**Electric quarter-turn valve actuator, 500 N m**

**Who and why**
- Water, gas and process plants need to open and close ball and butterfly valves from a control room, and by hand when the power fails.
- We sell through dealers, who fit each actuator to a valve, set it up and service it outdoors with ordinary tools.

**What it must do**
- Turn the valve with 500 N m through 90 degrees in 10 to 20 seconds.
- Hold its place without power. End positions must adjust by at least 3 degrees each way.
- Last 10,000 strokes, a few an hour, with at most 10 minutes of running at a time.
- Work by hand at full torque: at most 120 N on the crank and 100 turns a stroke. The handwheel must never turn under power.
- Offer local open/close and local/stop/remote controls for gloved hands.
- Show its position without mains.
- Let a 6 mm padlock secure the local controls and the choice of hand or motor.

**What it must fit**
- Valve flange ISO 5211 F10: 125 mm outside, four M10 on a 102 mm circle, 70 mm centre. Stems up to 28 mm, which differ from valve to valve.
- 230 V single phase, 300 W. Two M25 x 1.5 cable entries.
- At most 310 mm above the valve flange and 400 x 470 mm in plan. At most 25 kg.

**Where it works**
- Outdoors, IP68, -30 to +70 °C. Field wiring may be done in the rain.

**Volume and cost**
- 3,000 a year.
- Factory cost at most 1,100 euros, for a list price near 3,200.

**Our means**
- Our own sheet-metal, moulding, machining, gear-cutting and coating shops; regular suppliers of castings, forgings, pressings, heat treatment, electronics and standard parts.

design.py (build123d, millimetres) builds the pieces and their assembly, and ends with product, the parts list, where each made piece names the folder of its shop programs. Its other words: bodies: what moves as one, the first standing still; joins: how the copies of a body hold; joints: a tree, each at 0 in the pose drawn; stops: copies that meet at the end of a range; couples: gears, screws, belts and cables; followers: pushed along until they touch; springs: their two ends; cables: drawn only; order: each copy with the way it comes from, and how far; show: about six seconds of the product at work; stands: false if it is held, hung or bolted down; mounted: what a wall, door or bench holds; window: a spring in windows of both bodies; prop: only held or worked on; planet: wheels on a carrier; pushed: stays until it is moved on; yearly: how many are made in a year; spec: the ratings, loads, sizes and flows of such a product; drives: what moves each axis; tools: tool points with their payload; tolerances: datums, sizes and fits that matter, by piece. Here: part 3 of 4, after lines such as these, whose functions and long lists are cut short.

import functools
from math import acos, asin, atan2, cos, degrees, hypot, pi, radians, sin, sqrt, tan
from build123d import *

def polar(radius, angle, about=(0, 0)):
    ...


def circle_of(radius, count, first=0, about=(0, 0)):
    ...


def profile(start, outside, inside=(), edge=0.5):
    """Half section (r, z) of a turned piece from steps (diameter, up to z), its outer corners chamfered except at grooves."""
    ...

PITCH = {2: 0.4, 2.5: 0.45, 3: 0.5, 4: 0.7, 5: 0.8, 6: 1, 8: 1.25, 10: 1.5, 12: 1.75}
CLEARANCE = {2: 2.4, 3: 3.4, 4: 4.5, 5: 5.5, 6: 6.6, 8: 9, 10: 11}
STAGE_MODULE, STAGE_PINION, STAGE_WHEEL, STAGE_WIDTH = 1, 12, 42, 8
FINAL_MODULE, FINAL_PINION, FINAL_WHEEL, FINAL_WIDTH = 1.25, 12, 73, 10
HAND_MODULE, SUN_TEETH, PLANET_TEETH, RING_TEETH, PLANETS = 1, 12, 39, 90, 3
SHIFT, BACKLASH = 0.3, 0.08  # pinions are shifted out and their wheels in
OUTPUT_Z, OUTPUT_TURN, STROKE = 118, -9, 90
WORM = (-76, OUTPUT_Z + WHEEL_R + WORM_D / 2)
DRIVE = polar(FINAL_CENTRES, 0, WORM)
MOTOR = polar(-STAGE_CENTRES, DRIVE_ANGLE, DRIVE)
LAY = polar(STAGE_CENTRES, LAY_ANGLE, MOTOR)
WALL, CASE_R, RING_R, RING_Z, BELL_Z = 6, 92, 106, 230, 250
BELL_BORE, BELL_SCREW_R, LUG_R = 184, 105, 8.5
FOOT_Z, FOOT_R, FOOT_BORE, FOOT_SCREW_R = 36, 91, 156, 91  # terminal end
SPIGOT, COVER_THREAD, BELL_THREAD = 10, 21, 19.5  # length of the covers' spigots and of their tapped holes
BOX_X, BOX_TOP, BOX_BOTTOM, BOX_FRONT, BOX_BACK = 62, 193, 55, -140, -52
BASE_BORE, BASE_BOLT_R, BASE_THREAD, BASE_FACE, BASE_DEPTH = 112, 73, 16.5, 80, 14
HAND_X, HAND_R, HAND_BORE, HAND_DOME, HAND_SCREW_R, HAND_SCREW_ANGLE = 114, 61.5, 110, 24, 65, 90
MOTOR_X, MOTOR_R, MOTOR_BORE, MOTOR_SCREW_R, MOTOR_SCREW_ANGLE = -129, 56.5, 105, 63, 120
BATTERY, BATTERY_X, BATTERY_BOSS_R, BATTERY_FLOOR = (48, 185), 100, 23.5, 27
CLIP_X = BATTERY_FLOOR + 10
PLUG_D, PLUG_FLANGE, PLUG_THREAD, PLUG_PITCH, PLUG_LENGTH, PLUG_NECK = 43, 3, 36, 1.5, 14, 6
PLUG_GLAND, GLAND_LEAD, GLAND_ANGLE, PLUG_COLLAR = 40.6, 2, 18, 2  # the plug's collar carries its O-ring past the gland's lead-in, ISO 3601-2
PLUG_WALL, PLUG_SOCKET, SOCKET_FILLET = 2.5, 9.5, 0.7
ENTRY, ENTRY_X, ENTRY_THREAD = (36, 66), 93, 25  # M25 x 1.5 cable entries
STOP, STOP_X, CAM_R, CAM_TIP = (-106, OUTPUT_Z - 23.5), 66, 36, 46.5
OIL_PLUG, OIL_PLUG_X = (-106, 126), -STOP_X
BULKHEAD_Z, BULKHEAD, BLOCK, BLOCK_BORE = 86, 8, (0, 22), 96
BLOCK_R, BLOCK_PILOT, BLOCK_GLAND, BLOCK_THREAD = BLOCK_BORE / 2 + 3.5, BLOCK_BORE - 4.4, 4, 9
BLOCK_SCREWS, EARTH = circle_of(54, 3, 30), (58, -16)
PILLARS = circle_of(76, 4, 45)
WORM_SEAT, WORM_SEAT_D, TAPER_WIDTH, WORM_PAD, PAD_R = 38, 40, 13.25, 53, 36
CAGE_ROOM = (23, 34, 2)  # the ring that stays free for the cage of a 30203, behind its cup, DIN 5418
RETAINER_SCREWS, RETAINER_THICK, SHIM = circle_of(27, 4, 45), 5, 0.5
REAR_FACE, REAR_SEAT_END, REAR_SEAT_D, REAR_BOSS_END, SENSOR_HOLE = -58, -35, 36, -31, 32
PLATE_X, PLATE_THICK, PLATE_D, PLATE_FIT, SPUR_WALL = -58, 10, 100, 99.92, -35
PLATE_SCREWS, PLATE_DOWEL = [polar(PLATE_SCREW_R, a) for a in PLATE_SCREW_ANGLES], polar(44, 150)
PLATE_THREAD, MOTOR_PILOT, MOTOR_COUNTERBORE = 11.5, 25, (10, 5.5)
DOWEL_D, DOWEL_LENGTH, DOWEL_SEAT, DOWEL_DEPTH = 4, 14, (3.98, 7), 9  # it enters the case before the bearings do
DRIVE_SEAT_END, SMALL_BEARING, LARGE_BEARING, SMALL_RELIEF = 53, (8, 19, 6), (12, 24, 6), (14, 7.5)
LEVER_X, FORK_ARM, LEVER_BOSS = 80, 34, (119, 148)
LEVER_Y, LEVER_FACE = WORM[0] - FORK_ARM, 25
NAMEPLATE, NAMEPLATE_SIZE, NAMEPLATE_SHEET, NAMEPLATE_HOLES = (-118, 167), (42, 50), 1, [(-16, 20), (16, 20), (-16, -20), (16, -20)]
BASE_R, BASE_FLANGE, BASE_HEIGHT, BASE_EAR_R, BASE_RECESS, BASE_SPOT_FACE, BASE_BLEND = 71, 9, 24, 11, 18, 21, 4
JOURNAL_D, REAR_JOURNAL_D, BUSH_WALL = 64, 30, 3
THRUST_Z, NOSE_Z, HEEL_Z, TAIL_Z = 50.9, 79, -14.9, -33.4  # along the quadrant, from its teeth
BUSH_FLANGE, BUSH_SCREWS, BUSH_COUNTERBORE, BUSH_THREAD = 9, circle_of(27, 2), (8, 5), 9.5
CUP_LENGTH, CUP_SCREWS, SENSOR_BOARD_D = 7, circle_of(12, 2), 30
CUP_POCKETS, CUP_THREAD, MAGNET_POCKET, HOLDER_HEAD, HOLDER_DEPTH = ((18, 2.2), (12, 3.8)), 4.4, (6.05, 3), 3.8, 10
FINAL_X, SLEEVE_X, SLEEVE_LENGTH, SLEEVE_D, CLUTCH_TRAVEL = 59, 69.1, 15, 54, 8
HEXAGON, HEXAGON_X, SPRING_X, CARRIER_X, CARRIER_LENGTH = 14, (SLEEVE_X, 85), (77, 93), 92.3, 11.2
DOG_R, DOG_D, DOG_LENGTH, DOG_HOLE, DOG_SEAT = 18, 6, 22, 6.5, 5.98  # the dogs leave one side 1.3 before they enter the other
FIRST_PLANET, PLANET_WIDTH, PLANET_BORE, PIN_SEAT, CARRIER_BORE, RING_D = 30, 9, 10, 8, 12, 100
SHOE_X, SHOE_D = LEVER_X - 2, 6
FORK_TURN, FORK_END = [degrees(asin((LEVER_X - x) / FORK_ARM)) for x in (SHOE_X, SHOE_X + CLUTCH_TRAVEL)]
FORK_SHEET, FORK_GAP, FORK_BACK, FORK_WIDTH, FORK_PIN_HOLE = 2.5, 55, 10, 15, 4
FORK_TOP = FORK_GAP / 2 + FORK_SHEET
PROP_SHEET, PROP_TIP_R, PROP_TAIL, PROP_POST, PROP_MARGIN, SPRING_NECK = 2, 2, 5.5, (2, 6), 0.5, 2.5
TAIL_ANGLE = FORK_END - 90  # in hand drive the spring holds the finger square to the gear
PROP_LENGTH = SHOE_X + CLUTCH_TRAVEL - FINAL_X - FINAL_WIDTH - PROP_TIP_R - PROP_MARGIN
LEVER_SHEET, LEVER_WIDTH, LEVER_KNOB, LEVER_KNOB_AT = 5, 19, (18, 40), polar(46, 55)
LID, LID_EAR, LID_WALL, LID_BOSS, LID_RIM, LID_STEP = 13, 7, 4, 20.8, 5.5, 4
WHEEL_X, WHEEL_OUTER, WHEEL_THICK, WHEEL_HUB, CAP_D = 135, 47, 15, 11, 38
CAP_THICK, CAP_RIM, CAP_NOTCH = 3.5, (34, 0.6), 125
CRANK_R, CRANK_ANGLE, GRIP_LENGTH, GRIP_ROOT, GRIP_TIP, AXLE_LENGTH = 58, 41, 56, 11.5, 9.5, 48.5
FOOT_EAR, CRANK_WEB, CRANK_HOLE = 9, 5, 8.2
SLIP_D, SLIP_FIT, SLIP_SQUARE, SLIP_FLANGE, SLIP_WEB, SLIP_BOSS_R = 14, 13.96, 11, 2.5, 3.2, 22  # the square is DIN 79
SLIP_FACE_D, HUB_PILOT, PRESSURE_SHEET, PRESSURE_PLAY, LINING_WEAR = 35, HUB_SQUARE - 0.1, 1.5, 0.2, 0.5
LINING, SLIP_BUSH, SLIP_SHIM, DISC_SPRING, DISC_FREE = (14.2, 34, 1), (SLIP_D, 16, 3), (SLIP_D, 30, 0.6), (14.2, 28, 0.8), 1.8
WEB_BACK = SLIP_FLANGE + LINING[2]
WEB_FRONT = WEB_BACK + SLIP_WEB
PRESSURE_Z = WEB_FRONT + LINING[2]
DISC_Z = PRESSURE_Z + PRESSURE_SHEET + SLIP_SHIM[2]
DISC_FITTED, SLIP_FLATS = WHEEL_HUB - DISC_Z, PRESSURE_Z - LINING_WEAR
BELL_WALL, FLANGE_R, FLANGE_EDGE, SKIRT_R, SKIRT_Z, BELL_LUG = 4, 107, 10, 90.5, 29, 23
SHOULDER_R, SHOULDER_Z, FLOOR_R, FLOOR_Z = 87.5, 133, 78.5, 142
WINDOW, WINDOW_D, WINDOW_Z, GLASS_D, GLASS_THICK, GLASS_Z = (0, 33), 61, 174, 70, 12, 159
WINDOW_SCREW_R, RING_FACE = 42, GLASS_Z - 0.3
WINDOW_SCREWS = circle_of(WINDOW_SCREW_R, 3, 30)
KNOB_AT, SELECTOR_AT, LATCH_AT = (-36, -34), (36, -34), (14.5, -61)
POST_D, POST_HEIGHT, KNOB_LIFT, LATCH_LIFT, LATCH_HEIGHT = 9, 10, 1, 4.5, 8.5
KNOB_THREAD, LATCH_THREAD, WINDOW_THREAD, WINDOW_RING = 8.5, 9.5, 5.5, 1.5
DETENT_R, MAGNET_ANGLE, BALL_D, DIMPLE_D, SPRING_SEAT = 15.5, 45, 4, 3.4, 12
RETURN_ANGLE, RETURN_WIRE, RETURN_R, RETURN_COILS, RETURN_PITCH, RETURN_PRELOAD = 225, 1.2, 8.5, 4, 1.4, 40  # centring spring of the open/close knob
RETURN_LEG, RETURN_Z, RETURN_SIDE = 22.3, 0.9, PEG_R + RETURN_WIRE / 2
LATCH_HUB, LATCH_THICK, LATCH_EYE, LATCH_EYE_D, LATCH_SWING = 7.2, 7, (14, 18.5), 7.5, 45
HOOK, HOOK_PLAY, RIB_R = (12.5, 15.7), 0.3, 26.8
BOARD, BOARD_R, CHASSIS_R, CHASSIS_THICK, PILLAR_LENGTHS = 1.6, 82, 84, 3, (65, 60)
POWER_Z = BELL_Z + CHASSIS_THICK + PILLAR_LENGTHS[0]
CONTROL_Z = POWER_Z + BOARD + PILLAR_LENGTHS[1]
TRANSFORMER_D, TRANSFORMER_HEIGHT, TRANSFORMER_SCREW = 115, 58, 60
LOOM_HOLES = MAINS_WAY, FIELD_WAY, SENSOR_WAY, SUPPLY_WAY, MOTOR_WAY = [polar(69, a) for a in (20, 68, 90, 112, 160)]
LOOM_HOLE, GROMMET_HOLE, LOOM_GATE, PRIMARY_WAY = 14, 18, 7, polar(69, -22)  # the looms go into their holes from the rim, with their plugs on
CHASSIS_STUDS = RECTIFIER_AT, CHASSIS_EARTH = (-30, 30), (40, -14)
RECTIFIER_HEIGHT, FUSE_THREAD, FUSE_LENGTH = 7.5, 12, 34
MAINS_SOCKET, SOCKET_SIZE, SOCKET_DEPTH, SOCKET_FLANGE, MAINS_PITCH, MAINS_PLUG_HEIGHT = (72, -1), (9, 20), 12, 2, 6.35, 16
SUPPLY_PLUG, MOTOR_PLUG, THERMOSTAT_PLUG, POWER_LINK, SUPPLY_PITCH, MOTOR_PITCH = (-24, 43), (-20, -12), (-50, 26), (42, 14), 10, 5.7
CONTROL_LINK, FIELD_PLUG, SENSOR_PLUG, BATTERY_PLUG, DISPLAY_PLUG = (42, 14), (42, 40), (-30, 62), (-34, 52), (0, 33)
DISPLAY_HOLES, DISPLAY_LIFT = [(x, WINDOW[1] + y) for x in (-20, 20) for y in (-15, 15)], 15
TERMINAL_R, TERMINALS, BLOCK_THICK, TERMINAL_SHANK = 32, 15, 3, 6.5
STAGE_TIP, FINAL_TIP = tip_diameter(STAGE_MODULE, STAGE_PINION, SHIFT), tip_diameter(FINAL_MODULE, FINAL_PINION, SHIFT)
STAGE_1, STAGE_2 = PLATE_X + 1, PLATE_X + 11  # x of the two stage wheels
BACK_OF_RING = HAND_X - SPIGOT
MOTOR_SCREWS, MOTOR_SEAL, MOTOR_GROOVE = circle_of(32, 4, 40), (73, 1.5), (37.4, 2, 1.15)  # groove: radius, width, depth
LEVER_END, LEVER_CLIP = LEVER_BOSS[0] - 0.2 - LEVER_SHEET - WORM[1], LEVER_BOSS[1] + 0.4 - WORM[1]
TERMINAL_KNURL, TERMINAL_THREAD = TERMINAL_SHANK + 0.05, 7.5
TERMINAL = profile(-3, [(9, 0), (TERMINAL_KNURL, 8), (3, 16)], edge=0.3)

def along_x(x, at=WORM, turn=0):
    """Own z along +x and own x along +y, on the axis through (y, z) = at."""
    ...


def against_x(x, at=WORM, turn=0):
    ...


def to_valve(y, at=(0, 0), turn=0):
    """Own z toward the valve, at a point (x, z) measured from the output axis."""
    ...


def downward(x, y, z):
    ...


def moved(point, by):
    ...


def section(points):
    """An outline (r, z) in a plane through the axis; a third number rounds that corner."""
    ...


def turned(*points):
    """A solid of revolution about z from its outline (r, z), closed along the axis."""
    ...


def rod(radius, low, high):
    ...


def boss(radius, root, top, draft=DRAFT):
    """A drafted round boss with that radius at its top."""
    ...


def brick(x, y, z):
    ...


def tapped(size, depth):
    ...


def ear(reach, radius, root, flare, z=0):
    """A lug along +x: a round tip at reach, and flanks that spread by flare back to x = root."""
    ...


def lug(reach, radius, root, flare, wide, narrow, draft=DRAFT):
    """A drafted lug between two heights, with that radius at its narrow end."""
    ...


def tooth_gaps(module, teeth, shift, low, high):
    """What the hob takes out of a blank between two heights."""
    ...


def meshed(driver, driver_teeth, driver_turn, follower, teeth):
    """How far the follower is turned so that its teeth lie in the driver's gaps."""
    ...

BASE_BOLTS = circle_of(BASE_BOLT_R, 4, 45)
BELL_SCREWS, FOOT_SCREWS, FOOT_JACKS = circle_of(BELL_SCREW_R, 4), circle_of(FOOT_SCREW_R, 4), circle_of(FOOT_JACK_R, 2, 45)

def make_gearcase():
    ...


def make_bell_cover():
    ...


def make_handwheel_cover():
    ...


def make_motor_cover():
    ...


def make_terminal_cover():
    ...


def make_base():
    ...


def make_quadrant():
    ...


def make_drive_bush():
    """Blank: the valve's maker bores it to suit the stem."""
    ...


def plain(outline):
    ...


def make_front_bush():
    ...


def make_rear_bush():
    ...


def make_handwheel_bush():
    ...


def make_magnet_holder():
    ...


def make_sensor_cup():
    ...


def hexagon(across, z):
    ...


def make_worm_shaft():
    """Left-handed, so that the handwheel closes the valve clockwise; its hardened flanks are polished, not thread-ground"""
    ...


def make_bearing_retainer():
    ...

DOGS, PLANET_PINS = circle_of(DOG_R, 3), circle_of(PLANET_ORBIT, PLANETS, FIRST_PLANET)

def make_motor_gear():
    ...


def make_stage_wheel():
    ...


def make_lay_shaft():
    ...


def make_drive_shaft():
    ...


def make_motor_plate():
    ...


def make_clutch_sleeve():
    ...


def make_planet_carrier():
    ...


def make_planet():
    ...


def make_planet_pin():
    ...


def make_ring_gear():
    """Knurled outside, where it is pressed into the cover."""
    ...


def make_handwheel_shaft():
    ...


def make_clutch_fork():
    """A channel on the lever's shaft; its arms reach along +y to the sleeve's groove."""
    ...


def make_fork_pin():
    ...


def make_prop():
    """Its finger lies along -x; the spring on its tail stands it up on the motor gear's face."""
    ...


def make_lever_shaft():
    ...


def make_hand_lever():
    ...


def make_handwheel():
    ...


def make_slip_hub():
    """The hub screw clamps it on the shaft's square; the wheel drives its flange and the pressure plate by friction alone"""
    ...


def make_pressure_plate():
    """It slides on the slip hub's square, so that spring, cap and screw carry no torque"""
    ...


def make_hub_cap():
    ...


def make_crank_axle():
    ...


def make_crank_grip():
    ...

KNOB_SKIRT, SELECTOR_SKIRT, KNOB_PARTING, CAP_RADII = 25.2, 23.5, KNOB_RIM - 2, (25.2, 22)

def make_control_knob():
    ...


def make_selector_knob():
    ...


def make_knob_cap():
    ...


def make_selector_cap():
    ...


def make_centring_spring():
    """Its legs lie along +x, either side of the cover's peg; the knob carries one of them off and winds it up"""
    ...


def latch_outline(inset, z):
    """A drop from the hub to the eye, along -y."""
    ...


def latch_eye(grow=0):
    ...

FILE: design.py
def make_lock_latch():
    """Swung over, its hook stands in a notch of the selector and its eye beside the cover's ledge, where a 6 mm shackle bars the way back."""
    selector = (Vector(SELECTOR_AT) - Vector(LATCH_AT)).rotate(Axis.Z, -LATCH_SWING)
    with BuildPart() as latch:
        with BuildSketch() as hook:  # the hook, on a web that clears the ribs
            Circle(HOOK[1])
            Circle(HOOK[0], mode=Mode.SUBTRACT)
            Polygon((0, 0), polar(30, -55), (30, 0), align=None, mode=Mode.INTERSECT)
            roots = [polar(radius, -42) for radius in HOOK]
            Polygon(roots[0], (5, -8), (5, -LATCH_EYE[1] - 3), roots[1], align=None)
            fillet([hook.vertices().sort_by_distance(root)[0] for root in roots], 0.8)
            with Locations(selector):
                Circle(SELECTOR_SKIRT + 0.7, mode=Mode.SUBTRACT)
        extrude(amount=KNOB_PARTING - LATCH_LIFT - 1.8, taper=1)
        extrude(latch_outline(0, 0), LATCH_THICK, taper=1.2)
        extrude(latch_outline(1.6, LATCH_THICK), -1, taper=10, mode=Mode.SUBTRACT)
        add(turned((LATCH_HUB, 0), (LATCH_HUB - 0.2, LATCH_HEIGHT, 0.8)))
        add([boss(POST_D / 2 + 0.1, 0, LATCH_HEIGHT, 0.01), latch_eye()], mode=Mode.SUBTRACT)
    return latch.part


# ---------------------------------------------------------------- window, battery plug and electrics


def plate(radius, thickness, *holes):
    """A round plate with holes given as (diameter, places); those of the looms are open to the rim."""
    with BuildPart() as disc:
        with BuildSketch():
            Circle(radius)
            for d, places in holes:
                with Locations(*places):
                    Circle(d / 2, mode=Mode.SUBTRACT)
                for way in (Vector(at) for at in places if at in LOOM_HOLES):
                    SlotCenterPoint(way.normalized() * radius, way, LOOM_GATE, mode=Mode.SUBTRACT)
        extrude(amount=thickness)
    return disc.part


def make_window_ring():
    with BuildPart() as ring:
        with BuildSketch():
            Circle(GLASS_D / 2 + 4.5)
            with PolarLocations(0, 3, 30):
                add(ear(WINDOW_SCREW_R, 4, 36, 15))
            Circle(WINDOW_D / 2 + 1, mode=Mode.SUBTRACT)
            with Locations(*WINDOW_SCREWS):
                Circle(CLEARANCE[3] / 2, mode=Mode.SUBTRACT)
        extrude(amount=WINDOW_RING)
    return ring.part


def make_battery_plug():
    """M36 x 1.5; the hexagon takes a 10 mm key."""
    neck, collar, pad = PLUG_THREAD / 2, PLUG_GLAND / 2 - 0.4, PLUG_FLANGE - PLUG_SOCKET - PLUG_WALL
    with BuildPart() as plug:
        add(turned((neck - 0.15, -PLUG_LENGTH), (neck, -PLUG_COLLAR, 1), (collar - 0.05, -PLUG_COLLAR), (collar, 0, 0.8), (PLUG_D / 2, 0), (PLUG_D / 2 - 0.1, PLUG_FLANGE),
                   (neck + 0.5, PLUG_FLANGE), (neck, PLUG_FLANGE - 0.8, 1.4)))
        revolve(section([(0, -PLUG_LENGTH), (neck - 2.7, -PLUG_LENGTH), (neck - 3, -0.5, 1.4), (8.2, -0.5, 1.4), (8, pad, 2), (0, pad)]), Axis.Z, mode=Mode.SUBTRACT)  # hollow round the pad that holds the battery
        with BuildPart(mode=Mode.SUBTRACT) as socket:
            extrude(hexagon(10.4, PLUG_FLANGE), -PLUG_SOCKET, taper=1)
            fillet(socket.edges().filter_by_position(Axis.Z, pad, 0), SOCKET_FILLET)
    return plug.part


TERMINAL_PLACES, BLOCK_BOSS, BLOCK_FILLET, BARRIER_FILLET = circle_of(TERMINAL_R, TERMINALS), 4, 1.1, 1


def make_terminal_block():
    spigot = BLOCK_PILOT / 2 - 0.2
    with BuildPart() as block:
        add(boss(BLOCK_R, 0, -BLOCK_THICK))
        with PolarLocations(0, 3, 30):
            add(lug(54, 4.5, 48, 25, 0, -BLOCK_THICK))
        with BuildPart():
            revolve(section([(spigot - 2.6, -1), (spigot + 0.05, -1), (spigot - 0.05, 7), (spigot - 2.4, 7)]), Axis.Z)
            with Locations(*TERMINAL_PLACES):
                add(boss(5.4, -1, BLOCK_BOSS))
        fillet(block.edges(Select.NEW), BLOCK_FILLET)
        with BuildPart() as barriers:  # round the fuse and between the terminals
            revolve(section([(TERMINAL_R - 12, -1), (TERMINAL_R - 10, -1), (TERMINAL_R - 10.2, -13), (TERMINAL_R - 11.8, -13)]), Axis.Z)
            with PolarLocations(0, TERMINALS, 180 / TERMINALS):
                add(lug(TERMINAL_R + 10, 0.8, TERMINAL_R - 11, 0, -1, -13, 0.017))
            fillet(barriers.edges(Select.NEW).filter_by(Plane.XY, reverse=True), BARRIER_FILLET)
        fillet(block.edges(Select.NEW), BARRIER_FILLET - 0.2)
        with Locations(*TERMINAL_PLACES):
            add(rod(TERMINAL_SHANK / 2, -BLOCK_THICK, BLOCK_BOSS), mode=Mode.SUBTRACT)
        with Locations(*BLOCK_SCREWS):
            add(rod(CLEARANCE[4] / 2, -BLOCK_THICK, 0), mode=Mode.SUBTRACT)
        add(rod(FUSE_THREAD / 2 + 0.15, -BLOCK_THICK, 0), mode=Mode.SUBTRACT)
    return block.part


def make_terminal():
    with BuildPart() as terminal:
        revolve(section(TERMINAL), Axis.Z)
        add(downward(0, 0, -3) * tapped(4, TERMINAL_THREAD), mode=Mode.SUBTRACT)
    return terminal.part


CHASSIS_HOLES = [(CLEARANCE[5], PILLARS), (CLEARANCE[6], [(0, 0)]), (GROMMET_HOLE, [*LOOM_HOLES, PRIMARY_WAY]), (4, CHASSIS_STUDS)]
POWER_HOLES = [(5.3, PILLARS), (LOOM_HOLE, LOOM_HOLES[1:])]
SOCKET_PEGS = [moved(plug, peg) for side in (1, -1) for plug, peg in ((MOTOR_PLUG, (3.2, 6.2 * side)), (SUPPLY_PLUG, (10.7 * side, -1.9)))]
CONTROL_HOLES = [(5.3, PILLARS), (3.2, DISPLAY_HOLES), (LOOM_HOLE, LOOM_HOLES[:3])]
POSITION_HOLES = [(2.2, CUP_SCREWS)]


def make_chassis():
    with BuildPart() as chassis:
        add(plate(CHASSIS_R, CHASSIS_THICK, *CHASSIS_HOLES))
        with Locations(MAINS_SOCKET):
            add(make_block(*[size + 0.3 for size in SOCKET_SIZE], CHASSIS_THICK), mode=Mode.SUBTRACT)
    return chassis.part


def make_power_board():
    return plate(BOARD_R, BOARD, *POWER_HOLES, (3, SOCKET_PEGS))


def make_control_board():
    return plate(BOARD_R, BOARD, *CONTROL_HOLES)


def make_position_board():
    return plate(SENSOR_BOARD_D / 2, BOARD, *POSITION_HOLES)


def make_nameplate():
    with BuildPart() as sign:
        with BuildSketch():
            RectangleRounded(*NAMEPLATE_SIZE, 2)
            with Locations(*NAMEPLATE_HOLES):
                Circle(1.4, mode=Mode.SUBTRACT)
        extrude(amount=NAMEPLATE_SHEET)
    return sign.part


TAG, TAG_CARD, TAG_EYE, TAG_HOLE = (70, 60), 0.5, (29, 0), 4


def make_inspection_tag():
    with BuildPart() as tag:
        with BuildSketch():
            Rectangle(*TAG)
            with Locations(TAG_EYE):
                Circle(TAG_HOLE / 2, mode=Mode.SUBTRACT)
        extrude(amount=TAG_CARD)
    return tag.part


# ---------------------------------------------------------------- springs and bought parts

# Springs
CLUTCH_SPRING = dict(wire=1.25, outer=21, active_coils=2, free_length=26, fitted_length=SPRING_X[1] - SPRING_X[0])
PROP_SPRING = dict(wire=0.4, outer=4, active_coils=34, free_length=20.4, fitted_length=28.1)
BATTERY_SPRING = dict(wire=0.9, outer=15, active_coils=6, free_length=34, fitted_length=CLIP_X - BATTERY_FLOOR)  # with the plug out it stands the battery 12 proud
BALL_Z = BALL_D / 2 * sqrt(2) - DIMPLE_D / 2 - KNOB_LIFT
DETENT_SPRING = dict(wire=0.55, outer=3.8, active_coils=8, free_length=13, fitted_length=round(SPRING_SEAT - BALL_Z - 1.4, 1))


def make_ring(bore_d, outside, height):
    with BuildPart() as ring:
        with BuildSketch():
            Circle(outside / 2)
            Circle(bore_d / 2, mode=Mode.SUBTRACT)
        extrude(amount=height)
    return ring.part


def make_spring(spring):
    return make_ring(spring["outer"] - 2 * spring["wire"], spring["outer"], spring["fitted_length"])


def make_disc_spring():
    """As fitted, standing on its outer edge."""
    inner, outer, thick = DISC_SPRING[0] / 2, DISC_SPRING[1] / 2, DISC_SPRING[2]
    return plain([(outer, 0), (outer, thick), (inner, DISC_FITTED), (inner, DISC_FITTED - thick)])


def screw(d, length, head, key=0, key_depth=0):
    with BuildPart() as bolt:
        add(turned((0.4 * d, -length), (d / 2, -length + min(0.12 * d, 0.6)), *head))
        if key:
            extrude(hexagon(key, head[-1][1]), -key_depth, mode=Mode.SUBTRACT)
    return bolt.part


def make_cap_screw(d, length):
    across, key = {4: (7, 3), 5: (8.5, 4), 6: (10, 5), 8: (13, 6)}[d]
    return screw(d, length, [(d / 2, 0), (across / 2, 0), (across / 2, 0.9 * d), (0.45 * across, d)], key, 0.55 * d)


def make_button_screw(d, length):
    across, high, key = {4: (7.6, 2.2, 2.5), 5: (9.5, 2.75, 3), 6: (10.5, 3.3, 4)}[d]
    return screw(d, length, [(d / 2, 0), (across / 2, 0), (across / 2, 0.15 * high), (0.42 * across, 0.55 * high), (0.26 * across, high)], key, 0.6 * high)


def make_countersunk_screw(d, length):
    return screw(d, length, [(d / 2, -0.62 * d), (1.12 * d, 0)], d - 2, 0.4 * d)


def make_pan_screw(d, length):
    across, high = {2: (4, 1.6), 2.9: (5.6, 2.4), 3: (5.6, 2.4), 4: (8, 3.1), 5: (9.5, 3.7)}[d]
    with BuildPart() as pan:
        add(screw(d, length, [(d / 2, 0), (across / 2, 0), (across / 2, 0.45 * high), (0.3 * across, high)]))
        with Locations((0, 0, high)), PolarLocations(0, 2, angular_range=180):
            Box(0.5 * across, 0.12 * across, high, mode=Mode.SUBTRACT)
    return pan.part


def hex_head(across, high):
    with BuildPart() as head:
        extrude(hexagon(across, 0), high)
        add(turned((across / 2, 0), (0.58 * across, 0.05 * across), (0.58 * across, high - 0.05 * across), (across / 2, high)), mode=Mode.INTERSECT)
    return head.part


def make_hex_bolt(d, length):
    with BuildPart() as bolt:
        add([hex_head(*{10: (16, 6.4), 12: (18, 7.5)}[d]), screw(d, length, [(d / 2, 0)])])
    return bolt.part


def make_nut(d):
    with BuildPart() as nut:
        add(hex_head(*{4: (7, 3.2), 6: (10, 5.2), 12: (18, 10.8)}[d]))
        Hole(d / 2)
    return nut.part


def make_lock_nut():
    with BuildPart() as nut:
        add([hex_head(13, 6.8), turned((6.1, 6.8), (5.2, 9.2))])
        Hole(4)
    return nut.part


def make_stud(d, length):
    return rod(d / 2, 0, length)


def make_pillar(d, length, across):
    """Hexagonal spacer with a stud below and a tapped hole above."""
    with BuildPart() as pillar:
        extrude(hexagon(across, 0), length)
        add(rod(d / 2, -2 * d - 1, 0))
        add(rod(d / 2, length - 2 * d - 1, length), mode=Mode.SUBTRACT)
    return pillar.part


def make_spacer(d, length, across):
    with BuildPart() as spacer:
        extrude(hexagon(across, 0), length)
        Hole(d / 2)
    return spacer.part


def make_pin(d, length):
    return plain(profile(0, [(d, length)], edge=0.1 * d))


def make_spring_post():
    d, length = PROP_POST
    return plain(profile(0, [(d, length - 1.8), (0.6 * d, length - 0.6), (d, length)], edge=0.2))


def make_o_ring(bore_d, cord):
    with BuildPart() as ring:
        Torus((bore_d + cord) / 2, cord / 2)
    return ring.part


def make_ball(d):
    with BuildPart() as ball:
        Sphere(d / 2)
    return ball.part


def make_clip(groove, outside, thickness, gap):
    with BuildPart() as clip:
        add(make_ring(groove, outside, thickness))
        add(brick((0, outside), (-gap / 2, gap / 2), (0, thickness)), mode=Mode.SUBTRACT)
    return clip.part


def make_inner_ring(bore_d, outside, width):
    return make_ring(bore_d, round(bore_d + 0.32 * (outside - bore_d), 1), width)


def make_outer_ring(bore_d, outside, width):
    return plain(profile(0, [(outside, width)], [(round(bore_d + 0.365 * (outside - bore_d), 1), width)], 0.3))


def make_bearing_cone():
    return plain([(8.5, 0.5), (9, 0), (13, 0), (17.7, 2.25), (15.5, 12), (8.5, 12)])


def make_bearing_cup():
    return plain([(17.73, 2.25), (WORM_SEAT_D / 2, 2.25), (WORM_SEAT_D / 2, TAPER_WIDTH - 0.5), (WORM_SEAT_D / 2 - 0.5, TAPER_WIDTH), (15.25, TAPER_WIDTH)])


MOTOR_D, MOTOR_LENGTH = 80, 68


def make_motor():
    """Its front face is z = 0."""
    with BuildPart() as motor:
        revolve(section(profile(-MOTOR_LENGTH, [(MOTOR_D, 0), (MOTOR_PILOT - 0.03, 3)], [(0, -MOTOR_LENGTH + 4), (12, -MOTOR_LENGTH + 10), (52, -8), (12, 3)], 1)), Axis.Z)
        with Locations(*MOTOR_SCREWS):
            add(rod(2.5, -10, 0), mode=Mode.SUBTRACT)
    return motor.part


def make_motor_rotor():
    """The pinion is cut on its shaft."""
    end = PLATE_THICK + 1 + STAGE_WIDTH + 0.5
    with BuildPart() as rotor:
        revolve(section(profile(-MOTOR_LENGTH + 4.1, [(11.96, -MOTOR_LENGTH + 11), (51, -9), (11.96, 3), (10, PLATE_THICK), (STAGE_TIP, end)], edge=0.3)), Axis.Z)
        add(tooth_gaps(STAGE_MODULE, STAGE_PINION, SHIFT, PLATE_THICK, end), mode=Mode.SUBTRACT)
    return rotor.part


def make_screw_plug(thread, length, head, high, key):
    return screw(thread, length, [(thread / 2, 0), (head / 2, 0), (head / 2, high - 0.5), (head / 2 - 0.5, high)], key, high + 2)


def make_block(length, width, height, hole=0):
    with BuildPart() as block:
        with BuildSketch():
            RectangleRounded(length, width, 2)
            if hole:
                Circle(hole / 2, mode=Mode.SUBTRACT)
        extrude(amount=height)
    return block.part


def make_transformer():
    """Toroid with a potted middle."""
    with BuildPart() as toroid:
        Cylinder(TRANSFORMER_D / 2, TRANSFORMER_HEIGHT, align=(Align.CENTER, Align.CENTER, Align.MIN))
        fillet(toroid.edges().filter_by(GeomType.CIRCLE), 9)
        with Locations((0, 0, TRANSFORMER_HEIGHT)):
            CounterBoreHole(CLEARANCE[6] / 2, 14, 9, TRANSFORMER_HEIGHT)
    return toroid.part


def make_fuse_holder():
    """Its sealed flange lies on z = 0, with the cap above."""
    with BuildPart() as holder:
        add(turned((5, -FUSE_LENGTH), (5, -12), (FUSE_THREAD / 2, -12), (FUSE_THREAD / 2, 0), (8.5, 0), (8.5, 3), (7, 3), (6.5, 14, 1)))
        add(brick((-8, 8), (-0.6, 0.6), (12.5, 14)), mode=Mode.SUBTRACT)
    return holder.part


def make_thin_nut():
    with BuildPart() as nut:
        add(hex_head(15, 3))
        Hole(FUSE_THREAD / 2)
    return nut.part


def make_mains_socket():
    """Its flange lies on z = 0, and two barbs spring out under the chassis."""
    width, length = SOCKET_SIZE
    with BuildPart() as socket:
        add([make_block(width + 3, length + 3, SOCKET_FLANGE), Pos(0, 0, -SOCKET_DEPTH) * make_block(width, length, SOCKET_DEPTH)])
        with BuildSketch(Plane.YZ), Locations((0, -CHASSIS_THICK - 2.1)):
            Trapezoid(length + 1.3, 4, 80, rotation=180)
        extrude(amount=2, both=True)
        add(Pos(0, 0, SOCKET_FLANGE - 10) * make_block(width - 2, length - 2, 10), mode=Mode.SUBTRACT)
    return socket.part


def make_mains_plug():
    width, length = SOCKET_SIZE
    with BuildPart() as plug:
        add([make_block(width, length, MAINS_PLUG_HEIGHT), Pos(0, 0, -9.5) * make_block(width - 2, length - 2, 9.5)])
    return plug.part


def make_lever_knob():
    d, length = LEVER_KNOB
    with BuildPart() as knob:
        add(turned((d / 2 - 1.5, 0), (d / 2, length, 5)))
        add(rod(3, 0, 16), mode=Mode.SUBTRACT)
    return knob.part


def make_display():
    with BuildPart() as display:
        add(make_block(48, 38, BOARD))
        add(make_block(33, 33, 6))
        with Locations(*[(x, y - WINDOW[1]) for x, y in DISPLAY_HOLES]):
            Hole(1.6)
    return display.part


def make_window():
    return plain(profile(0, [(GLASS_D, GLASS_THICK)]))


def make_grommet():
    return plain(profile(-2, [(19.6, 0), (GROMMET_HOLE, CHASSIS_THICK), (22, CHASSIS_THICK + 2)], [(LOOM_HOLE, CHASSIS_THICK + 2)]))


# ---------------------------------------------------------------- assembly

DRIVE_TURN = meshed(WORM, FINAL_WHEEL, 0, DRIVE, FINAL_PINION)
LAY_TURN = meshed(DRIVE, STAGE_WHEEL, DRIVE_TURN, LAY, STAGE_PINION)
ROTOR_TURN = meshed(LAY, STAGE_WHEEL, LAY_TURN, MOTOR, STAGE_PINION)
PLANET_TURNS = [meshed((0, 0), SUN_TEETH, CRANK_ANGLE, at, PLANET_TEETH) for at in PLANET_PINS]
RING_TURN = FIRST_PLANET + (PLANET_TURNS[0] - FIRST_PLANET) * PLANET_TEETH / RING_TEETH
PLANET_X, MOTOR_FACE = CARRIER_X + CARRIER_LENGTH, PLATE_X - PLATE_THICK
CRANK = polar(CRANK_R, CRANK_ANGLE, WORM)
SHOE = polar(FORK_ARM, 90 + FORK_TURN, (LEVER_X, LEVER_Y))
PROP_TURN = degrees(acos((SHOE_X - FINAL_X - FINAL_WIDTH - PROP_TIP_R - 0.02) / PROP_LENGTH))
PROP_Z = WORM[1] + FORK_TOP + 0.1
POST_AT = polar(PROP_TAIL, PROP_TURN + TAIL_ANGLE, SHOE)
SPRING_LINE = degrees(atan2(POST_AT[1] - LEVER_Y, POST_AT[0] - LEVER_X))
PROP_ANCHOR, PROP_EYE = [(*at, WORM[1] + FORK_TOP + 5) for at in (polar(SPRING_NECK / 2 + 0.05, SPRING_LINE, (LEVER_X, LEVER_Y)), POST_AT)]
STOP_TIP, STOP_LENGTH = CAM_R + 0.2, 45
KNOB_Z, LATCH_Z, CHASSIS_TOP = BELL_Z + FLOOR_Z + KNOB_LIFT, BELL_Z + FLOOR_Z + LATCH_LIFT, BELL_Z + CHASSIS_THICK
DISPLAY_Z = CONTROL_Z + BOARD + DISPLAY_LIFT
TAG_PLANE = Plane((-96, -138, 99), x_dir=(0, 2, -1), z_dir=(5, 1, 2))


def make_tag_string():
    """Tied round the left stop bolt, under its head, and through the tag's eye; built in place."""
    x, eye, normal = -STOP_TIP - STOP_LENGTH + 1.5, TAG_PLANE.from_local_coords((TAG_EYE[0] + 1.5, TAG_EYE[1], 0.25)), TAG_PLANE.z_dir
    bight = [(x, *polar(6.5, angle, STOP)) for angle in (-60, 0, 60, 120, 180)]
    path = Edge.make_spline([Vector(p) for p in (*bight, (x - 0.5, STOP[0] - 8.5, STOP[1] - 9), eye + normal * 6 - (0, 2, 5), eye + normal * 2, eye - normal * 2)])
    with BuildPart() as string:
        with BuildSketch(Plane(path @ 0, z_dir=path % 0)):
            Circle(0.5)
        sweep(path=path)
        with Locations(eye - normal * 3.2):
            Sphere(2.6)
    return string.part


if __name__ == "__main__":
    output = to_valve(WORM[0], turn=OUTPUT_TURN)
    base = to_valve(BOX_FRONT)
    cup = to_valve(REAR_SEAT_END)
    motor_plate = along_x(PLATE_X, MOTOR)
    motor_cover = against_x(MOTOR_X, MOTOR, MOTOR_SCREW_ANGLE)
    hand_cover = along_x(HAND_X, turn=HAND_SCREW_ANGLE)
    handwheel = along_x(WHEEL_X, turn=CRANK_ANGLE)
    lever = Pos(LEVER_X, LEVER_Y, WORM[1]) * Rot(0, 0, FORK_TURN)
    foot = downward(0, 0, FOOT_Z)
    block = Pos(*BLOCK, BULKHEAD_Z)
    bell = Pos(0, 0, BELL_Z)
    window = Pos(*WINDOW, BELL_Z + GLASS_Z)
    knobs = [Pos(*KNOB_AT, KNOB_Z), Pos(*SELECTOR_AT, KNOB_Z)]
    latch = Pos(*LATCH_AT, LATCH_Z)
    battery = along_x(0, BATTERY)
    nameplate = against_x(-BOX_X, NAMEPLATE)
    sides = [along_x, lambda x, at: against_x(-x, at)]
    tapers = [along_x(WORM_SEAT), against_x(-WORM_SEAT)]
    small_bearings = [along_x(PLATE_X - 6, DRIVE), along_x(PLATE_X - 6, LAY), along_x(SPUR_WALL, LAY)]
    up = lambda z: Pos(0, 0, z)
    flip = Rot(180, 0, 0)
    planet, terminal, stage_wheel, cover_screw = make_planet(), make_terminal(), make_stage_wheel(), make_cap_screw(8, 25)

    assembly = Compound(children=[
        Pos(0, 0, 0) * make_gearcase(),  # Gearcase-1
        nameplate * make_nameplate(),  # Nameplate-1
        *[nameplate * Pos(*p, NAMEPLATE_SHEET) * make_pan_screw(2, 4) for p in NAMEPLATE_HOLES],  # Nameplate screw
        TAG_PLANE.location * make_inspection_tag(),  # Inspection tag-1
        Pos(0, 0, 0) * make_tag_string(),  # Tag string-1
        against_x(OIL_PLUG_X, OIL_PLUG) * make_screw_plug(12, 9, 17, 3, 6),  # Oil plug-1
        *[side(ENTRY_X, ENTRY) * make_screw_plug(ENTRY_THREAD, 12, 30, 3, 10) for side in sides],  # Entry plug

        output * make_quadrant(),  # Quadrant-1
        output * up(NOSE_Z) * make_drive_bush(),  # Drive bush-1
        *[output * Pos(*p, NOSE_Z + BUSH_FLANGE - BUSH_COUNTERBORE[1]) * make_cap_screw(4, 12) for p in BUSH_SCREWS],  # Drive bush screw
        output * up(TAIL_Z) * flip * make_magnet_holder(),  # Magnet holder-1
        output * up(TAIL_Z - HOLDER_HEAD) * make_pin(6, 3),  # Position magnet-1
        to_valve(REAR_FACE) * flip * make_rear_bush(),  # Rear bush-1
        cup * make_sensor_cup(),  # Sensor cup-1
        cup * up(CUP_LENGTH / 2) * make_o_ring(REAR_SEAT_D - 3.2, 2),  # Sensor cup O-ring-1
        cup * up(-BOARD) * make_position_board(),  # Position board-1
        *[cup * downward(*p, -BOARD) * make_pan_screw(2, 5) for p in CUP_SCREWS],  # Position board screw
        base * make_base(),  # Base-1

        base * up(-SPIGOT) * make_front_bush(),  # Front bush-1
        base * up(8.7) * make_o_ring(JOURNAL_D - 0.5, 3.55),  # Output O-ring-1
        base * up(-5) * make_o_ring(BASE_BORE - 5, 3),  # Base O-ring-1
        *[base * Pos(*p, BASE_FLANGE) * make_ring(10.5, 20, 2) for p in BASE_BOLTS],  # Base washer
        *[base * Pos(*p, BASE_FLANGE + 2) * Rot(0, 0, 15) * make_hex_bolt(10, 25) for p in BASE_BOLTS],  # Base bolt
        *[side(STOP_TIP + STOP_LENGTH, STOP) * make_hex_bolt(12, STOP_LENGTH) for side in sides],  # Stop bolt
        *[side(STOP_X + 1.5, STOP) * make_nut(12) for side in sides],  # Stop nut
        *[side(STOP_X, STOP) * make_ring(12.1, 22, 1.5) for side in sides],  # Stop seal washer

        along_x(0) * make_worm_shaft(),  # Worm shaft-1
        *[place * make_bearing_cone() for place in tapers],  # Worm bearing cone
        *[place * make_bearing_cup() for place in tapers],  # Worm bearing cup
        along_x(WORM_SEAT + TAPER_WIDTH) * make_ring(CAGE_ROOM[1], WORM_SEAT_D - 0.1, SHIM),  # Bearing shim-1
        along_x(WORM_PAD) * make_bearing_retainer(),  # Bearing retainer-1
        *[along_x(WORM_PAD + RETAINER_THICK, moved(p, WORM)) * make_countersunk_screw(6, 16) for p in RETAINER_SCREWS],  # Retainer screw
        along_x(FINAL_X) * make_motor_gear(),  # Motor gear-1
        along_x(66.65) * make_clip(16.2, 22, 1, 2),  # Gear circlip-1
        along_x(SLEEVE_X) * make_clutch_sleeve(),  # Clutch sleeve-1
        *[along_x(SLEEVE_X + (SLEEVE_LENGTH - DOG_LENGTH) / 2, moved(p, WORM)) * make_pin(DOG_D, DOG_LENGTH) for p in DOGS],  # Clutch dog
        along_x(SPRING_X[0]) * make_spring(CLUTCH_SPRING),  # Clutch spring-1
        along_x(SPRING_X[1]) * make_ring(12.1, 22, 1),  # Spring washer-1
        along_x(SPRING_X[1] + 1.05) * make_clip(11.4, 16, 1, 2),  # Spring circlip-1
        along_x(CARRIER_X) * make_planet_carrier(),  # Planet carrier-1
        along_x(PLANET_X - 7.1) * make_ring(10, 12, 7),  # Carrier bush-1
        *[along_x(PLANET_X, moved(p, WORM)) * make_planet_pin() for p in PLANET_PINS],  # Planet pin
        *[along_x(PLANET_X + 0.2, moved(p, WORM), turn) * planet for p, turn in zip(PLANET_PINS, PLANET_TURNS)],  # Planet

        lever * make_clutch_fork(),  # Clutch fork-1
        *[lever * turn * Pos(0, FORK_ARM, FORK_GAP / 2) * make_fork_pin() for turn in (Rot(0, 0, 0), Rot(0, 180, 0))],  # Fork pin
        Pos(*SHOE, PROP_Z) * Rot(0, 0, PROP_TURN) * make_prop(),  # Prop-1
        Pos(*POST_AT, PROP_Z + 0.1) * make_spring_post(),  # Spring post-1
        Pos(*SHOE, PROP_Z + PROP_SHEET + 0.22) * make_clip(3.2, 7, 0.6, 2.7),  # Prop clip-1
        Plane(PROP_ANCHOR, z_dir=Vector(PROP_EYE) - Vector(PROP_ANCHOR)).location * make_spring(PROP_SPRING),  # Prop spring-1
        lever * make_lever_shaft(),  # Lever shaft-1
        lever * up(FORK_TOP + 0.12) * Rot(0, 0, 180) * make_clip(5, 11, 0.7, 4.1),  # Fork clip-1
        lever * up(LEVER_CLIP + 0.02) * Rot(0, 0, 180 - FORK_TURN) * make_clip(7, 14, 0.9, 5.8),  # Lever circlip-1
        lever * up(-55) * make_o_ring(7.5, 1.5),  # Lever O-ring-1
        lever * up(LEVER_END) * make_hand_lever(),  # Hand lever-1
        lever * downward(*LEVER_KNOB_AT, LEVER_END) * make_lever_knob(),  # Lever knob-1
        lever * Pos(*LEVER_KNOB_AT, LEVER_END + LEVER_SHEET) * make_countersunk_screw(6, 16),  # Lever knob screw-1
        lever * up(LEVER_END - 1) * make_ring(4.3, 12, 1),  # Large washer-1
        lever * up(LEVER_END - 1) * flip * make_button_screw(4, 8),  # Button screw-1

        hand_cover * make_handwheel_cover(),  # Handwheel cover-1
        hand_cover * up(-5) * make_o_ring(HAND_BORE - 5, 3),  # Handwheel cover O-ring-1
        *[hand_cover * Pos(*p, LID_EAR) * cover_screw for p in circle_of(HAND_SCREW_R, 3)],  # Cover screw
        along_x(BACK_OF_RING, turn=RING_TURN) * make_ring_gear(),  # Ring gear-1
        hand_cover * up(2) * make_handwheel_bush(),  # Handwheel bush-1
        hand_cover * up(LID_BOSS - 3.65) * make_o_ring(9.5, 2.5),  # Handwheel shaft O-ring-1
        along_x(BACK_OF_RING, turn=CRANK_ANGLE) * make_handwheel_shaft(),  # Handwheel shaft-1
        handwheel * make_handwheel(),  # Handwheel-1
        handwheel * make_slip_hub(),  # Slip hub-1
        handwheel * up((WEB_BACK + WEB_FRONT - SLIP_BUSH[2]) / 2) * make_ring(*SLIP_BUSH),  # Slip bush-1
        *[handwheel * up(z) * make_ring(*LINING) for z in (SLIP_FLANGE, WEB_FRONT)],  # Friction washer
        handwheel * up(PRESSURE_Z) * make_pressure_plate(),  # Pressure plate-1
        handwheel * up(PRESSURE_Z + PRESSURE_SHEET) * make_ring(*SLIP_SHIM),  # Slip shim-1
        handwheel * up(DISC_Z) * make_disc_spring(),  # Disc spring-1
        along_x(WHEEL_X + WHEEL_HUB) * make_hub_cap(),  # Hub cap-1
        along_x(WHEEL_X + WHEEL_HUB + CAP_THICK) * make_countersunk_screw(5, 12),  # Hub screw-1
        along_x(WHEEL_X + WHEEL_THICK, CRANK) * make_crank_axle(),  # Crank axle-1
        against_x(WHEEL_X + WHEEL_THICK - CRANK_WEB, CRANK) * make_lock_nut(),  # Crank nut-1
        along_x(WHEEL_X + WHEEL_THICK + 0.2, CRANK) * make_crank_grip(),  # Crank grip-1
        along_x(WHEEL_X + WHEEL_THICK + AXLE_LENGTH, CRANK) * make_ring(4.3, 12, 1),  # Large washer-2
        along_x(WHEEL_X + WHEEL_THICK + AXLE_LENGTH + 1, CRANK) * make_button_screw(4, 8),  # Button screw-2

        along_x(0, DRIVE, DRIVE_TURN) * make_drive_shaft(),  # Drive pinion shaft-1
        along_x(STAGE_2, DRIVE, DRIVE_TURN) * stage_wheel,  # Stage wheel-1
        along_x(0, LAY, LAY_TURN) * make_lay_shaft(),  # Lay pinion shaft-1
        along_x(STAGE_1, LAY, LAY_TURN) * stage_wheel,  # Stage wheel-2
        *[place * make_inner_ring(*SMALL_BEARING) for place in small_bearings],  # Bearing 698 inner
        *[place * make_outer_ring(*SMALL_BEARING) for place in small_bearings],  # Bearing 698 outer
        along_x(DRIVE_SEAT_END - 6.3, DRIVE) * make_inner_ring(*LARGE_BEARING),  # Bearing 6901 inner-1
        along_x(DRIVE_SEAT_END - 6.3, DRIVE) * make_outer_ring(*LARGE_BEARING),  # Bearing 6901 outer-1
        motor_plate * make_motor_plate(),  # Motor plate-1
        motor_plate * up(-PLATE_THICK / 2) * make_o_ring(PLATE_D - 4.2, 2.5),  # Motor plate O-ring-1
        motor_plate * Pos(*PLATE_DOWEL, -DOWEL_SEAT[1]) * make_pin(DOWEL_D, DOWEL_LENGTH),  # Plate dowel-1
        motor_plate * up(MOTOR_GROOVE[2] / 2 - PLATE_THICK) * make_o_ring(*MOTOR_SEAL),  # Motor O-ring-1
        *[motor_plate * downward(*p, -PLATE_THICK) * make_ring(4.1, 7, 1) for p in PLATE_SCREWS],  # Plate seal washer
        *[motor_plate * downward(*p, -PLATE_THICK - 1) * make_cap_screw(4, 20) for p in PLATE_SCREWS],  # Plate screw
        along_x(MOTOR_FACE, MOTOR) * make_motor(),  # Motor-1
        along_x(MOTOR_FACE, MOTOR, ROTOR_TURN) * make_motor_rotor(),  # Motor rotor-1
        *[motor_plate * Pos(*p, -MOTOR_COUNTERBORE[1]) * make_cap_screw(5, 12) for p in MOTOR_SCREWS],  # Motor screw
        motor_cover * make_motor_cover(),  # Motor cover-1
        motor_cover * up(-5) * make_o_ring(MOTOR_BORE - 5, 3),  # Motor cover O-ring-1
        *[motor_cover * Pos(*p, LID_EAR) * cover_screw for p in circle_of(MOTOR_SCREW_R, 3)],  # Cover screw

        block * make_terminal_block(),  # Terminal block-1
        block * up(2.2) * make_o_ring(BLOCK_BORE - 5, 3),  # Terminal block O-ring-1
        *[block * Pos(*p, -BLOCK_THICK) * terminal for p in TERMINAL_PLACES],  # Terminal
        *[block * downward(*p, -BLOCK_THICK - 3) * make_pan_screw(4, 6) for p in TERMINAL_PLACES],  # Terminal screw
        *[block * downward(*p, -BLOCK_THICK) * make_pan_screw(4, 10) for p in BLOCK_SCREWS],  # Terminal block screw
        block * up(-BLOCK_THICK) * flip * make_fuse_holder(),  # Mains fuse-1
        block * make_thin_nut(),  # Fuse holder nut-1
        downward(*EARTH, BULKHEAD_Z) * make_ring(5.3, 10, 1),  # Earth washer-1
        downward(*EARTH, BULKHEAD_Z - 1) * make_button_screw(5, 8),  # Earth screw-1
        foot * make_terminal_cover(),  # Terminal cover-1
        foot * up(-5) * make_o_ring(FOOT_BORE - 5.5, 3),  # Terminal cover O-ring-1
        *[foot * Pos(*p, FOOT_EAR) * cover_screw for p in FOOT_SCREWS],  # Cover screw

        battery * up(BATTERY_FLOOR) * make_spring(BATTERY_SPRING),  # Battery spring-1
        battery * up(CLIP_X) * make_block(26.5, 17.5, 5),  # Battery clip-1
        battery * up(CLIP_X + 5) * make_block(26.5, 17.5, 46),  # Battery-1
        battery * up(BATTERY_X - PLUG_FLANGE) * make_battery_plug(),  # Battery plug-1
        battery * up(BATTERY_X - PLUG_FLANGE - PLUG_COLLAR - 1.5) * make_o_ring(PLUG_THREAD - 0.5, 2.8),  # Battery plug O-ring-1

        bell * make_chassis(),  # Chassis-1
        *[bell * Pos(*p) * make_grommet() for p in (*LOOM_HOLES, PRIMARY_WAY)],  # Grommet
        up(CHASSIS_TOP) * make_transformer(),  # Transformer-1
        up(CHASSIS_TOP + TRANSFORMER_HEIGHT - 9) * make_cap_screw(6, TRANSFORMER_SCREW),  # Transformer screw-1
        bell * flip * make_nut(6),  # Transformer nut-1
        downward(*RECTIFIER_AT, BELL_Z) * make_block(28.5, 28.5, RECTIFIER_HEIGHT, 5),  # Rectifier-1
        Pos(*MAINS_SOCKET, CHASSIS_TOP) * make_mains_socket(),  # Mains socket-1
        Pos(*MAINS_SOCKET, CHASSIS_TOP + SOCKET_FLANGE) * make_mains_plug(),  # Mains plug-1
        downward(*CHASSIS_EARTH, BELL_Z) * make_ring(4.3, 9, 0.8),  # Earth lug-1
        *[downward(*p, CHASSIS_TOP) * make_stud(4, 16) for p in CHASSIS_STUDS],  # Chassis stud
        *[downward(*p, BELL_Z - low) * make_nut(4) for p, low in zip(CHASSIS_STUDS, (RECTIFIER_HEIGHT, 0.8))],  # Chassis nut
        *[Pos(*p, CHASSIS_TOP) * make_pillar(5, PILLAR_LENGTHS[0], 8) for p in PILLARS],  # Lower pillar
        up(POWER_Z) * make_power_board(),  # Power board-1
        *[Pos(*p, POWER_Z + BOARD) * make_pillar(5, PILLAR_LENGTHS[1], 8) for p in PILLARS],  # Upper pillar
        up(CONTROL_Z) * make_control_board(),  # Control board-1
        *[Pos(*p, CONTROL_Z + BOARD) * make_button_screw(5, 8) for p in PILLARS],  # Board screw
        *[Pos(*p, CONTROL_Z + BOARD) * make_spacer(3, DISPLAY_LIFT, 5.5) for p in DISPLAY_HOLES],  # Display spacer
        Pos(*WINDOW, DISPLAY_Z) * make_display(),  # Display-1
        *[place * make_pan_screw(3, 6) for p in DISPLAY_HOLES for place in (downward(*p, CONTROL_Z), Pos(*p, DISPLAY_Z + BOARD))],  # Small screw

        bell * make_bell_cover(),  # Bell cover-1
        bell * up(-5) * make_o_ring(BELL_BORE - 5, 3),  # Bell cover O-ring-1
        *[bell * Pos(*p, BELL_LUG) * make_cap_screw(8, 40) for p in BELL_SCREWS],  # Bell cover screw
        window * make_window(),  # Window-1
        window * up(2) * make_o_ring(GLASS_D - 0.5, 3),  # Window O-ring-1
        window * up(RING_FACE - GLASS_Z - WINDOW_RING) * make_window_ring(),  # Window ring-1
        *[window * downward(*p, RING_FACE - GLASS_Z - WINDOW_RING) * make_pan_screw(3, 6) for p in WINDOW_SCREWS],  # Small screw
        knobs[0] * make_control_knob(),  # Control knob-1
        knobs[0] * make_knob_cap(),  # Control knob cap-1
        knobs[0] * Rot(0, 0, RETURN_ANGLE) * make_centring_spring(),  # Centring spring-1
        knobs[1] * make_selector_knob(),  # Selector knob-1
        knobs[1] * make_selector_cap(),  # Selector cap-1
        *[knob * up(POST_HEIGHT + 0.2) * make_ring(4.3, 12, 1) for knob in knobs],  # Large washer
        *[knob * up(POST_HEIGHT + 1.2) * make_button_screw(4, 8) for knob in knobs],  # Button screw
        *[knob * Pos(*polar(DETENT_R, MAGNET_ANGLE)) * make_pin(6, 5) for knob in knobs],  # Knob magnet
        *[knob * Pos(DETENT_R, 0, BALL_Z) * make_ball(BALL_D) for knob in knobs],  # Detent ball
        *[knob * downward(DETENT_R, 0, SPRING_SEAT) * make_spring(DETENT_SPRING) for knob in knobs],  # Detent spring
        latch * up(0.6) * make_lock_latch(),  # Lock latch-1
        latch * make_ring(9.3, 14.5, 0.5),  # Latch wave washer-1
        latch * up(LATCH_HEIGHT + 0.6) * make_button_screw(6, 8),  # Latch screw-1
    ])


# ---------------------------------------------------------------- product

PAINT, X, Y, Z = "#c9cfd2 paint", [1, 0, 0], [0, 1, 0], [0, 0, 1]
LEFT, FRONT, BELOW = [-1, 0, 0], [0, -1, 0], [0, 0, -1]
GEAR_STEEL, ALLOY_STEEL, DIE_ALLOY, GRAVITY_ALLOY = "case-hardening steel 16MnCr5", "alloy steel 42CrMo4", "aluminium A380", "aluminium A356"


def made(name, material, finish, **more):
    return {name: {"folder": name.lower().replace(" ", "_"), "material": material, "finish": finish, **more}}


def bought(name, what, material=None, finish=None, **more):
    return {name: {"bought": what, **({"material": material} if material else {}), **({"finish": finish} if finish else {}), **more}}


def thread(male, d, start, end, pitch=None, at=(0, 0)):
    return {"male": male, "d": d, "pitch": pitch or PITCH[d], "from": [*at, start], "to": [*at, end]}


def placed_thread(place, d, depth, pitch=None):
    return {"male": False, "d": d, "pitch": pitch or PITCH[d], "from": list(place.position), "to": list((place * Pos(0, 0, -depth)).position)}


def stainless(name, what):
    return bought(name, what, "stainless steel 316", "stainless steel")


def o_ring(name, bore_d, cord):
    return bought(name + " O-ring", f"ORING {bore_d:g}x{cord:g}", "rubber NBR")


def copies(name, *numbers):
    return [f"{name}-{k}" for k in (range(1, numbers[0] + 1) if len(numbers) == 1 else range(numbers[0], numbers[1] + 1))]


def put(what, way=None, travel=40, **more):
    names = [n if n[-1].isdigit() and "-" in n[-3:] or n[0] == "@" else n + "-1" for n in ([what] if isinstance(what, str) else what)]
    return {"put": names, **({"from": list(way), "travel": travel} if way else {}), **more}


def stretched(what):
    """O-rings and circlips are sprung into their grooves; "opened" is the nearest word"""
    return put(what, in_place="opened")


def small_bearing(k):
    return [f"Bearing 698 inner-{k}", f"Bearing 698 outer-{k}"]


def group(name, *steps):
    return {"group": name, "steps": list(steps)}


def hinge(name, moves, at, axis, on="frame", **more):
    return {"name": name, "type": "hinge", "on": on, "moves": moves, "at": list(at), "axis": axis, **more}


def held(datums, *features):
    return {"general": "ISO 2768-mK", "datums": datums, "features": list(features)}


def seat(at, d, position=0.05, size="H7"):
    return {"at": at, "d": d, "size": size, "position": position}


def return_tip(side, z):
    return [*polar(side * RETURN_SIDE, RETURN_ANGLE + 90, polar(RETURN_LEG, RETURN_ANGLE, KNOB_AT)), KNOB_Z + z]


def cable(d, colour, *points):
    """Points are (place, direction), all on the gearcase."""
    return {"d": d, "finish": colour, "through": [["frame", list(p), list(way)] for p, way in points]}


def rising(at, *heights, by=(0, 0)):
    return [((*moved(at, by), z), Z) for z in heights]


def arch(hole, plug, board_z, by=(0, 0), pin=(0, 0)):
    """Up through a hole in a board, over, and down into a plug on it."""
    start, end, top = Vector(*moved(hole, by)), Vector(*moved(plug, pin)), board_z + BOARD
    crest = (start + end) / 2 + (0, 0, top + 19)
    return [(start + (0, 0, board_z - 4), Z), (start + (0, 0, top + 7), Z), (crest, (end - start).normalized()), (end + (0, 0, top + 7), BELOW), (end + (0, 0, top), BELOW)]


def from_terminal(k):
    return rising(moved(TERMINAL_PLACES[k], BLOCK), BULKHEAD_Z + 13, BULKHEAD_Z + 22)


def mains_pole(k):
    return moved(MAINS_SOCKET, (0, k * MAINS_PITCH))


def to_mains_plug(k):
    """Up through the chassis and over into the plug, with slack to draw it."""
    start, end, top = moved(MAINS_WAY, (3 * k, 0)), mains_pole(k), CHASSIS_TOP + SOCKET_FLANGE + MAINS_PLUG_HEIGHT
    crest = (Vector(*start, top + 20 - 3 * k) + Vector(*end, top + 20 - 3 * k)) / 2
    return [*rising(start, BELL_Z - 15, top + 4), (crest, (Vector(end) - Vector(start)).normalized()), ((*end, top + 4), BELOW), ((*end, top), BELOW)]


def to_transformer(hole, side):
    """Up through a grommet in the chassis and into the side of the transformer."""
    out = Vector(*hole).normalized()
    by = Vector(-out.Y, out.X) * 2.5 * side
    return [*rising(hole, BELL_Z - 5, BELL_Z + 14, by=tuple(by + out * 2)), (out * TRANSFORMER_D / 2 + by + (0, 0, BELL_Z + 29), -out)]


def hanging(at, low, to):
    """Down from a tab under the chassis and across toward a grommet."""
    start, end = Vector(*at, BELL_Z - low), Vector(*to, BELL_Z - low)
    return [(start, BELOW), ((start + end) / 2 - (0, 0, 13), (end - start).normalized())]


def field_wire(k):
    by = (1.5 * (k % 4) - 2.25, 1.5 * (k // 4) - 1.5)
    return cable(1.3, "grey plastic", *from_terminal(k + 1), *rising((4, 48), 165, 200, by=by), *rising(FIELD_WAY, BELL_Z - 5, POWER_Z, by=by),
                 *arch(FIELD_WAY, FIELD_PLUG, CONTROL_Z, by, (2.5 * k - 13.75, 0)))


def motor_lead(d, colour, k, plug, pin=(0, 0)):
    x, by, out = -76.5 + 3.1 * k, (3.1 * k, 0), polar(1, 19)
    return cable(d, colour, *[((x, *polar(r, 19, MOTOR)), (0, *out)) for r in (MOTOR_D / 2, 54)], ((x + 2, MOTOR[0] + 63, MOTOR[1] + 36), (0.2, 0, 1)),
                 *rising(MOTOR_WAY, BELL_Z - 5, by=by), *arch(MOTOR_WAY, plug, POWER_Z, by, pin))


MOTOR_NAME = "permanent-magnet DC motor 24 V 200 W 3000 rpm 0.64 N m, four NdFeB poles, totally enclosed, short-time duty S2 15 min, with shaft seal, thermostat and suppression, pinion 12 teeth module 1"
TAPER_NAME = "tapered roller bearing 30203"
MAINS_CONNECTOR = "latching keyed connector 3 poles 250 V 10 A, snap-in panel socket and cable plug, earth first"
DETENTS = [moved(polar(DETENT_R, 0), at) for at in (KNOB_AT, SELECTOR_AT)]

product = {
    "name": "Electric quarter-turn valve actuator, 500 N m, F10",
    "yearly": 3000,
    "pieces": {
        **made("Gearcase", GRAVITY_ALLOY, PAINT, threads=[placed_thread(along_x(BATTERY_X - PLUG_FLANGE - PLUG_NECK, BATTERY), PLUG_THREAD, 10.5, PLUG_PITCH),
                                                              placed_thread(along_x(STOP_X, STOP), 12, 18), placed_thread(against_x(-STOP_X, STOP), 12, 18)]),
        **made("Bell cover", DIE_ALLOY, PAINT),
        **made("Handwheel cover", GRAVITY_ALLOY, PAINT),
        **made("Motor cover", GRAVITY_ALLOY, PAINT),
        **made("Terminal cover", GRAVITY_ALLOY, PAINT),
        **made("Base", "ductile iron", PAINT),
        **made("Quadrant", "bronze CuAl10", "bronze"),  # CuAl10Fe5Ni5-C, EN 1982
        **made("Drive bush", "steel C45", "#c2b384 zinc steel"),
        **made("Front bush", "cast iron", "cast iron"),
        **made("Rear bush", "cast iron", "cast iron"),
        **made("Handwheel bush", "phosphor bronze", "bronze"),
        **made("Magnet holder", "brass C360", "brass"),
        **made("Sensor cup", "aluminium 6061-T6", "aluminium"),
        **made("Worm shaft", GEAR_STEEL, "steel"),
        **made("Bearing retainer", "steel C45", "steel"),
        **made("Motor gear", GEAR_STEEL, "steel"),
        **made("Stage wheel", ALLOY_STEEL, "steel"),
        **made("Lay pinion shaft", GEAR_STEEL, "steel"),
        **made("Drive pinion shaft", GEAR_STEEL, "steel"),
        **made("Motor plate", "aluminium 6061-T6", "aluminium"),
        **made("Clutch sleeve", ALLOY_STEEL, "steel"),
        **made("Planet carrier", ALLOY_STEEL, "steel"),
        **made("Planet", ALLOY_STEEL, "steel"),
        **made("Planet pin", ALLOY_STEEL, "steel"),
        **made("Ring gear", ALLOY_STEEL, "steel"),
        **made("Handwheel shaft", "stainless steel 420", "stainless steel"),
        **made("Clutch fork", "mild steel S235", "steel"),
        **made("Fork pin", "stainless steel 303", "stainless steel"),
        **made("Prop", "steel C45", "steel"),
        **made("Lever shaft", "stainless steel 303", "stainless steel"),
        **made("Hand lever", "stainless steel 304", "stainless steel"),
        **made("Clutch spring", "spring steel", "steel"),
        **made("Prop spring", "spring steel", "steel"),
        **made("Detent spring", "stainless steel 304", "stainless steel"),
        **made("Centring spring", "stainless spring steel 301", "stainless steel"),
        **made("Battery spring", "stainless steel 304", "stainless steel"),
        **made("Handwheel", DIE_ALLOY, "#2e3136 paint"),
        **made("Hub cap", "aluminium 6061-T6", "#77797b aluminium"),
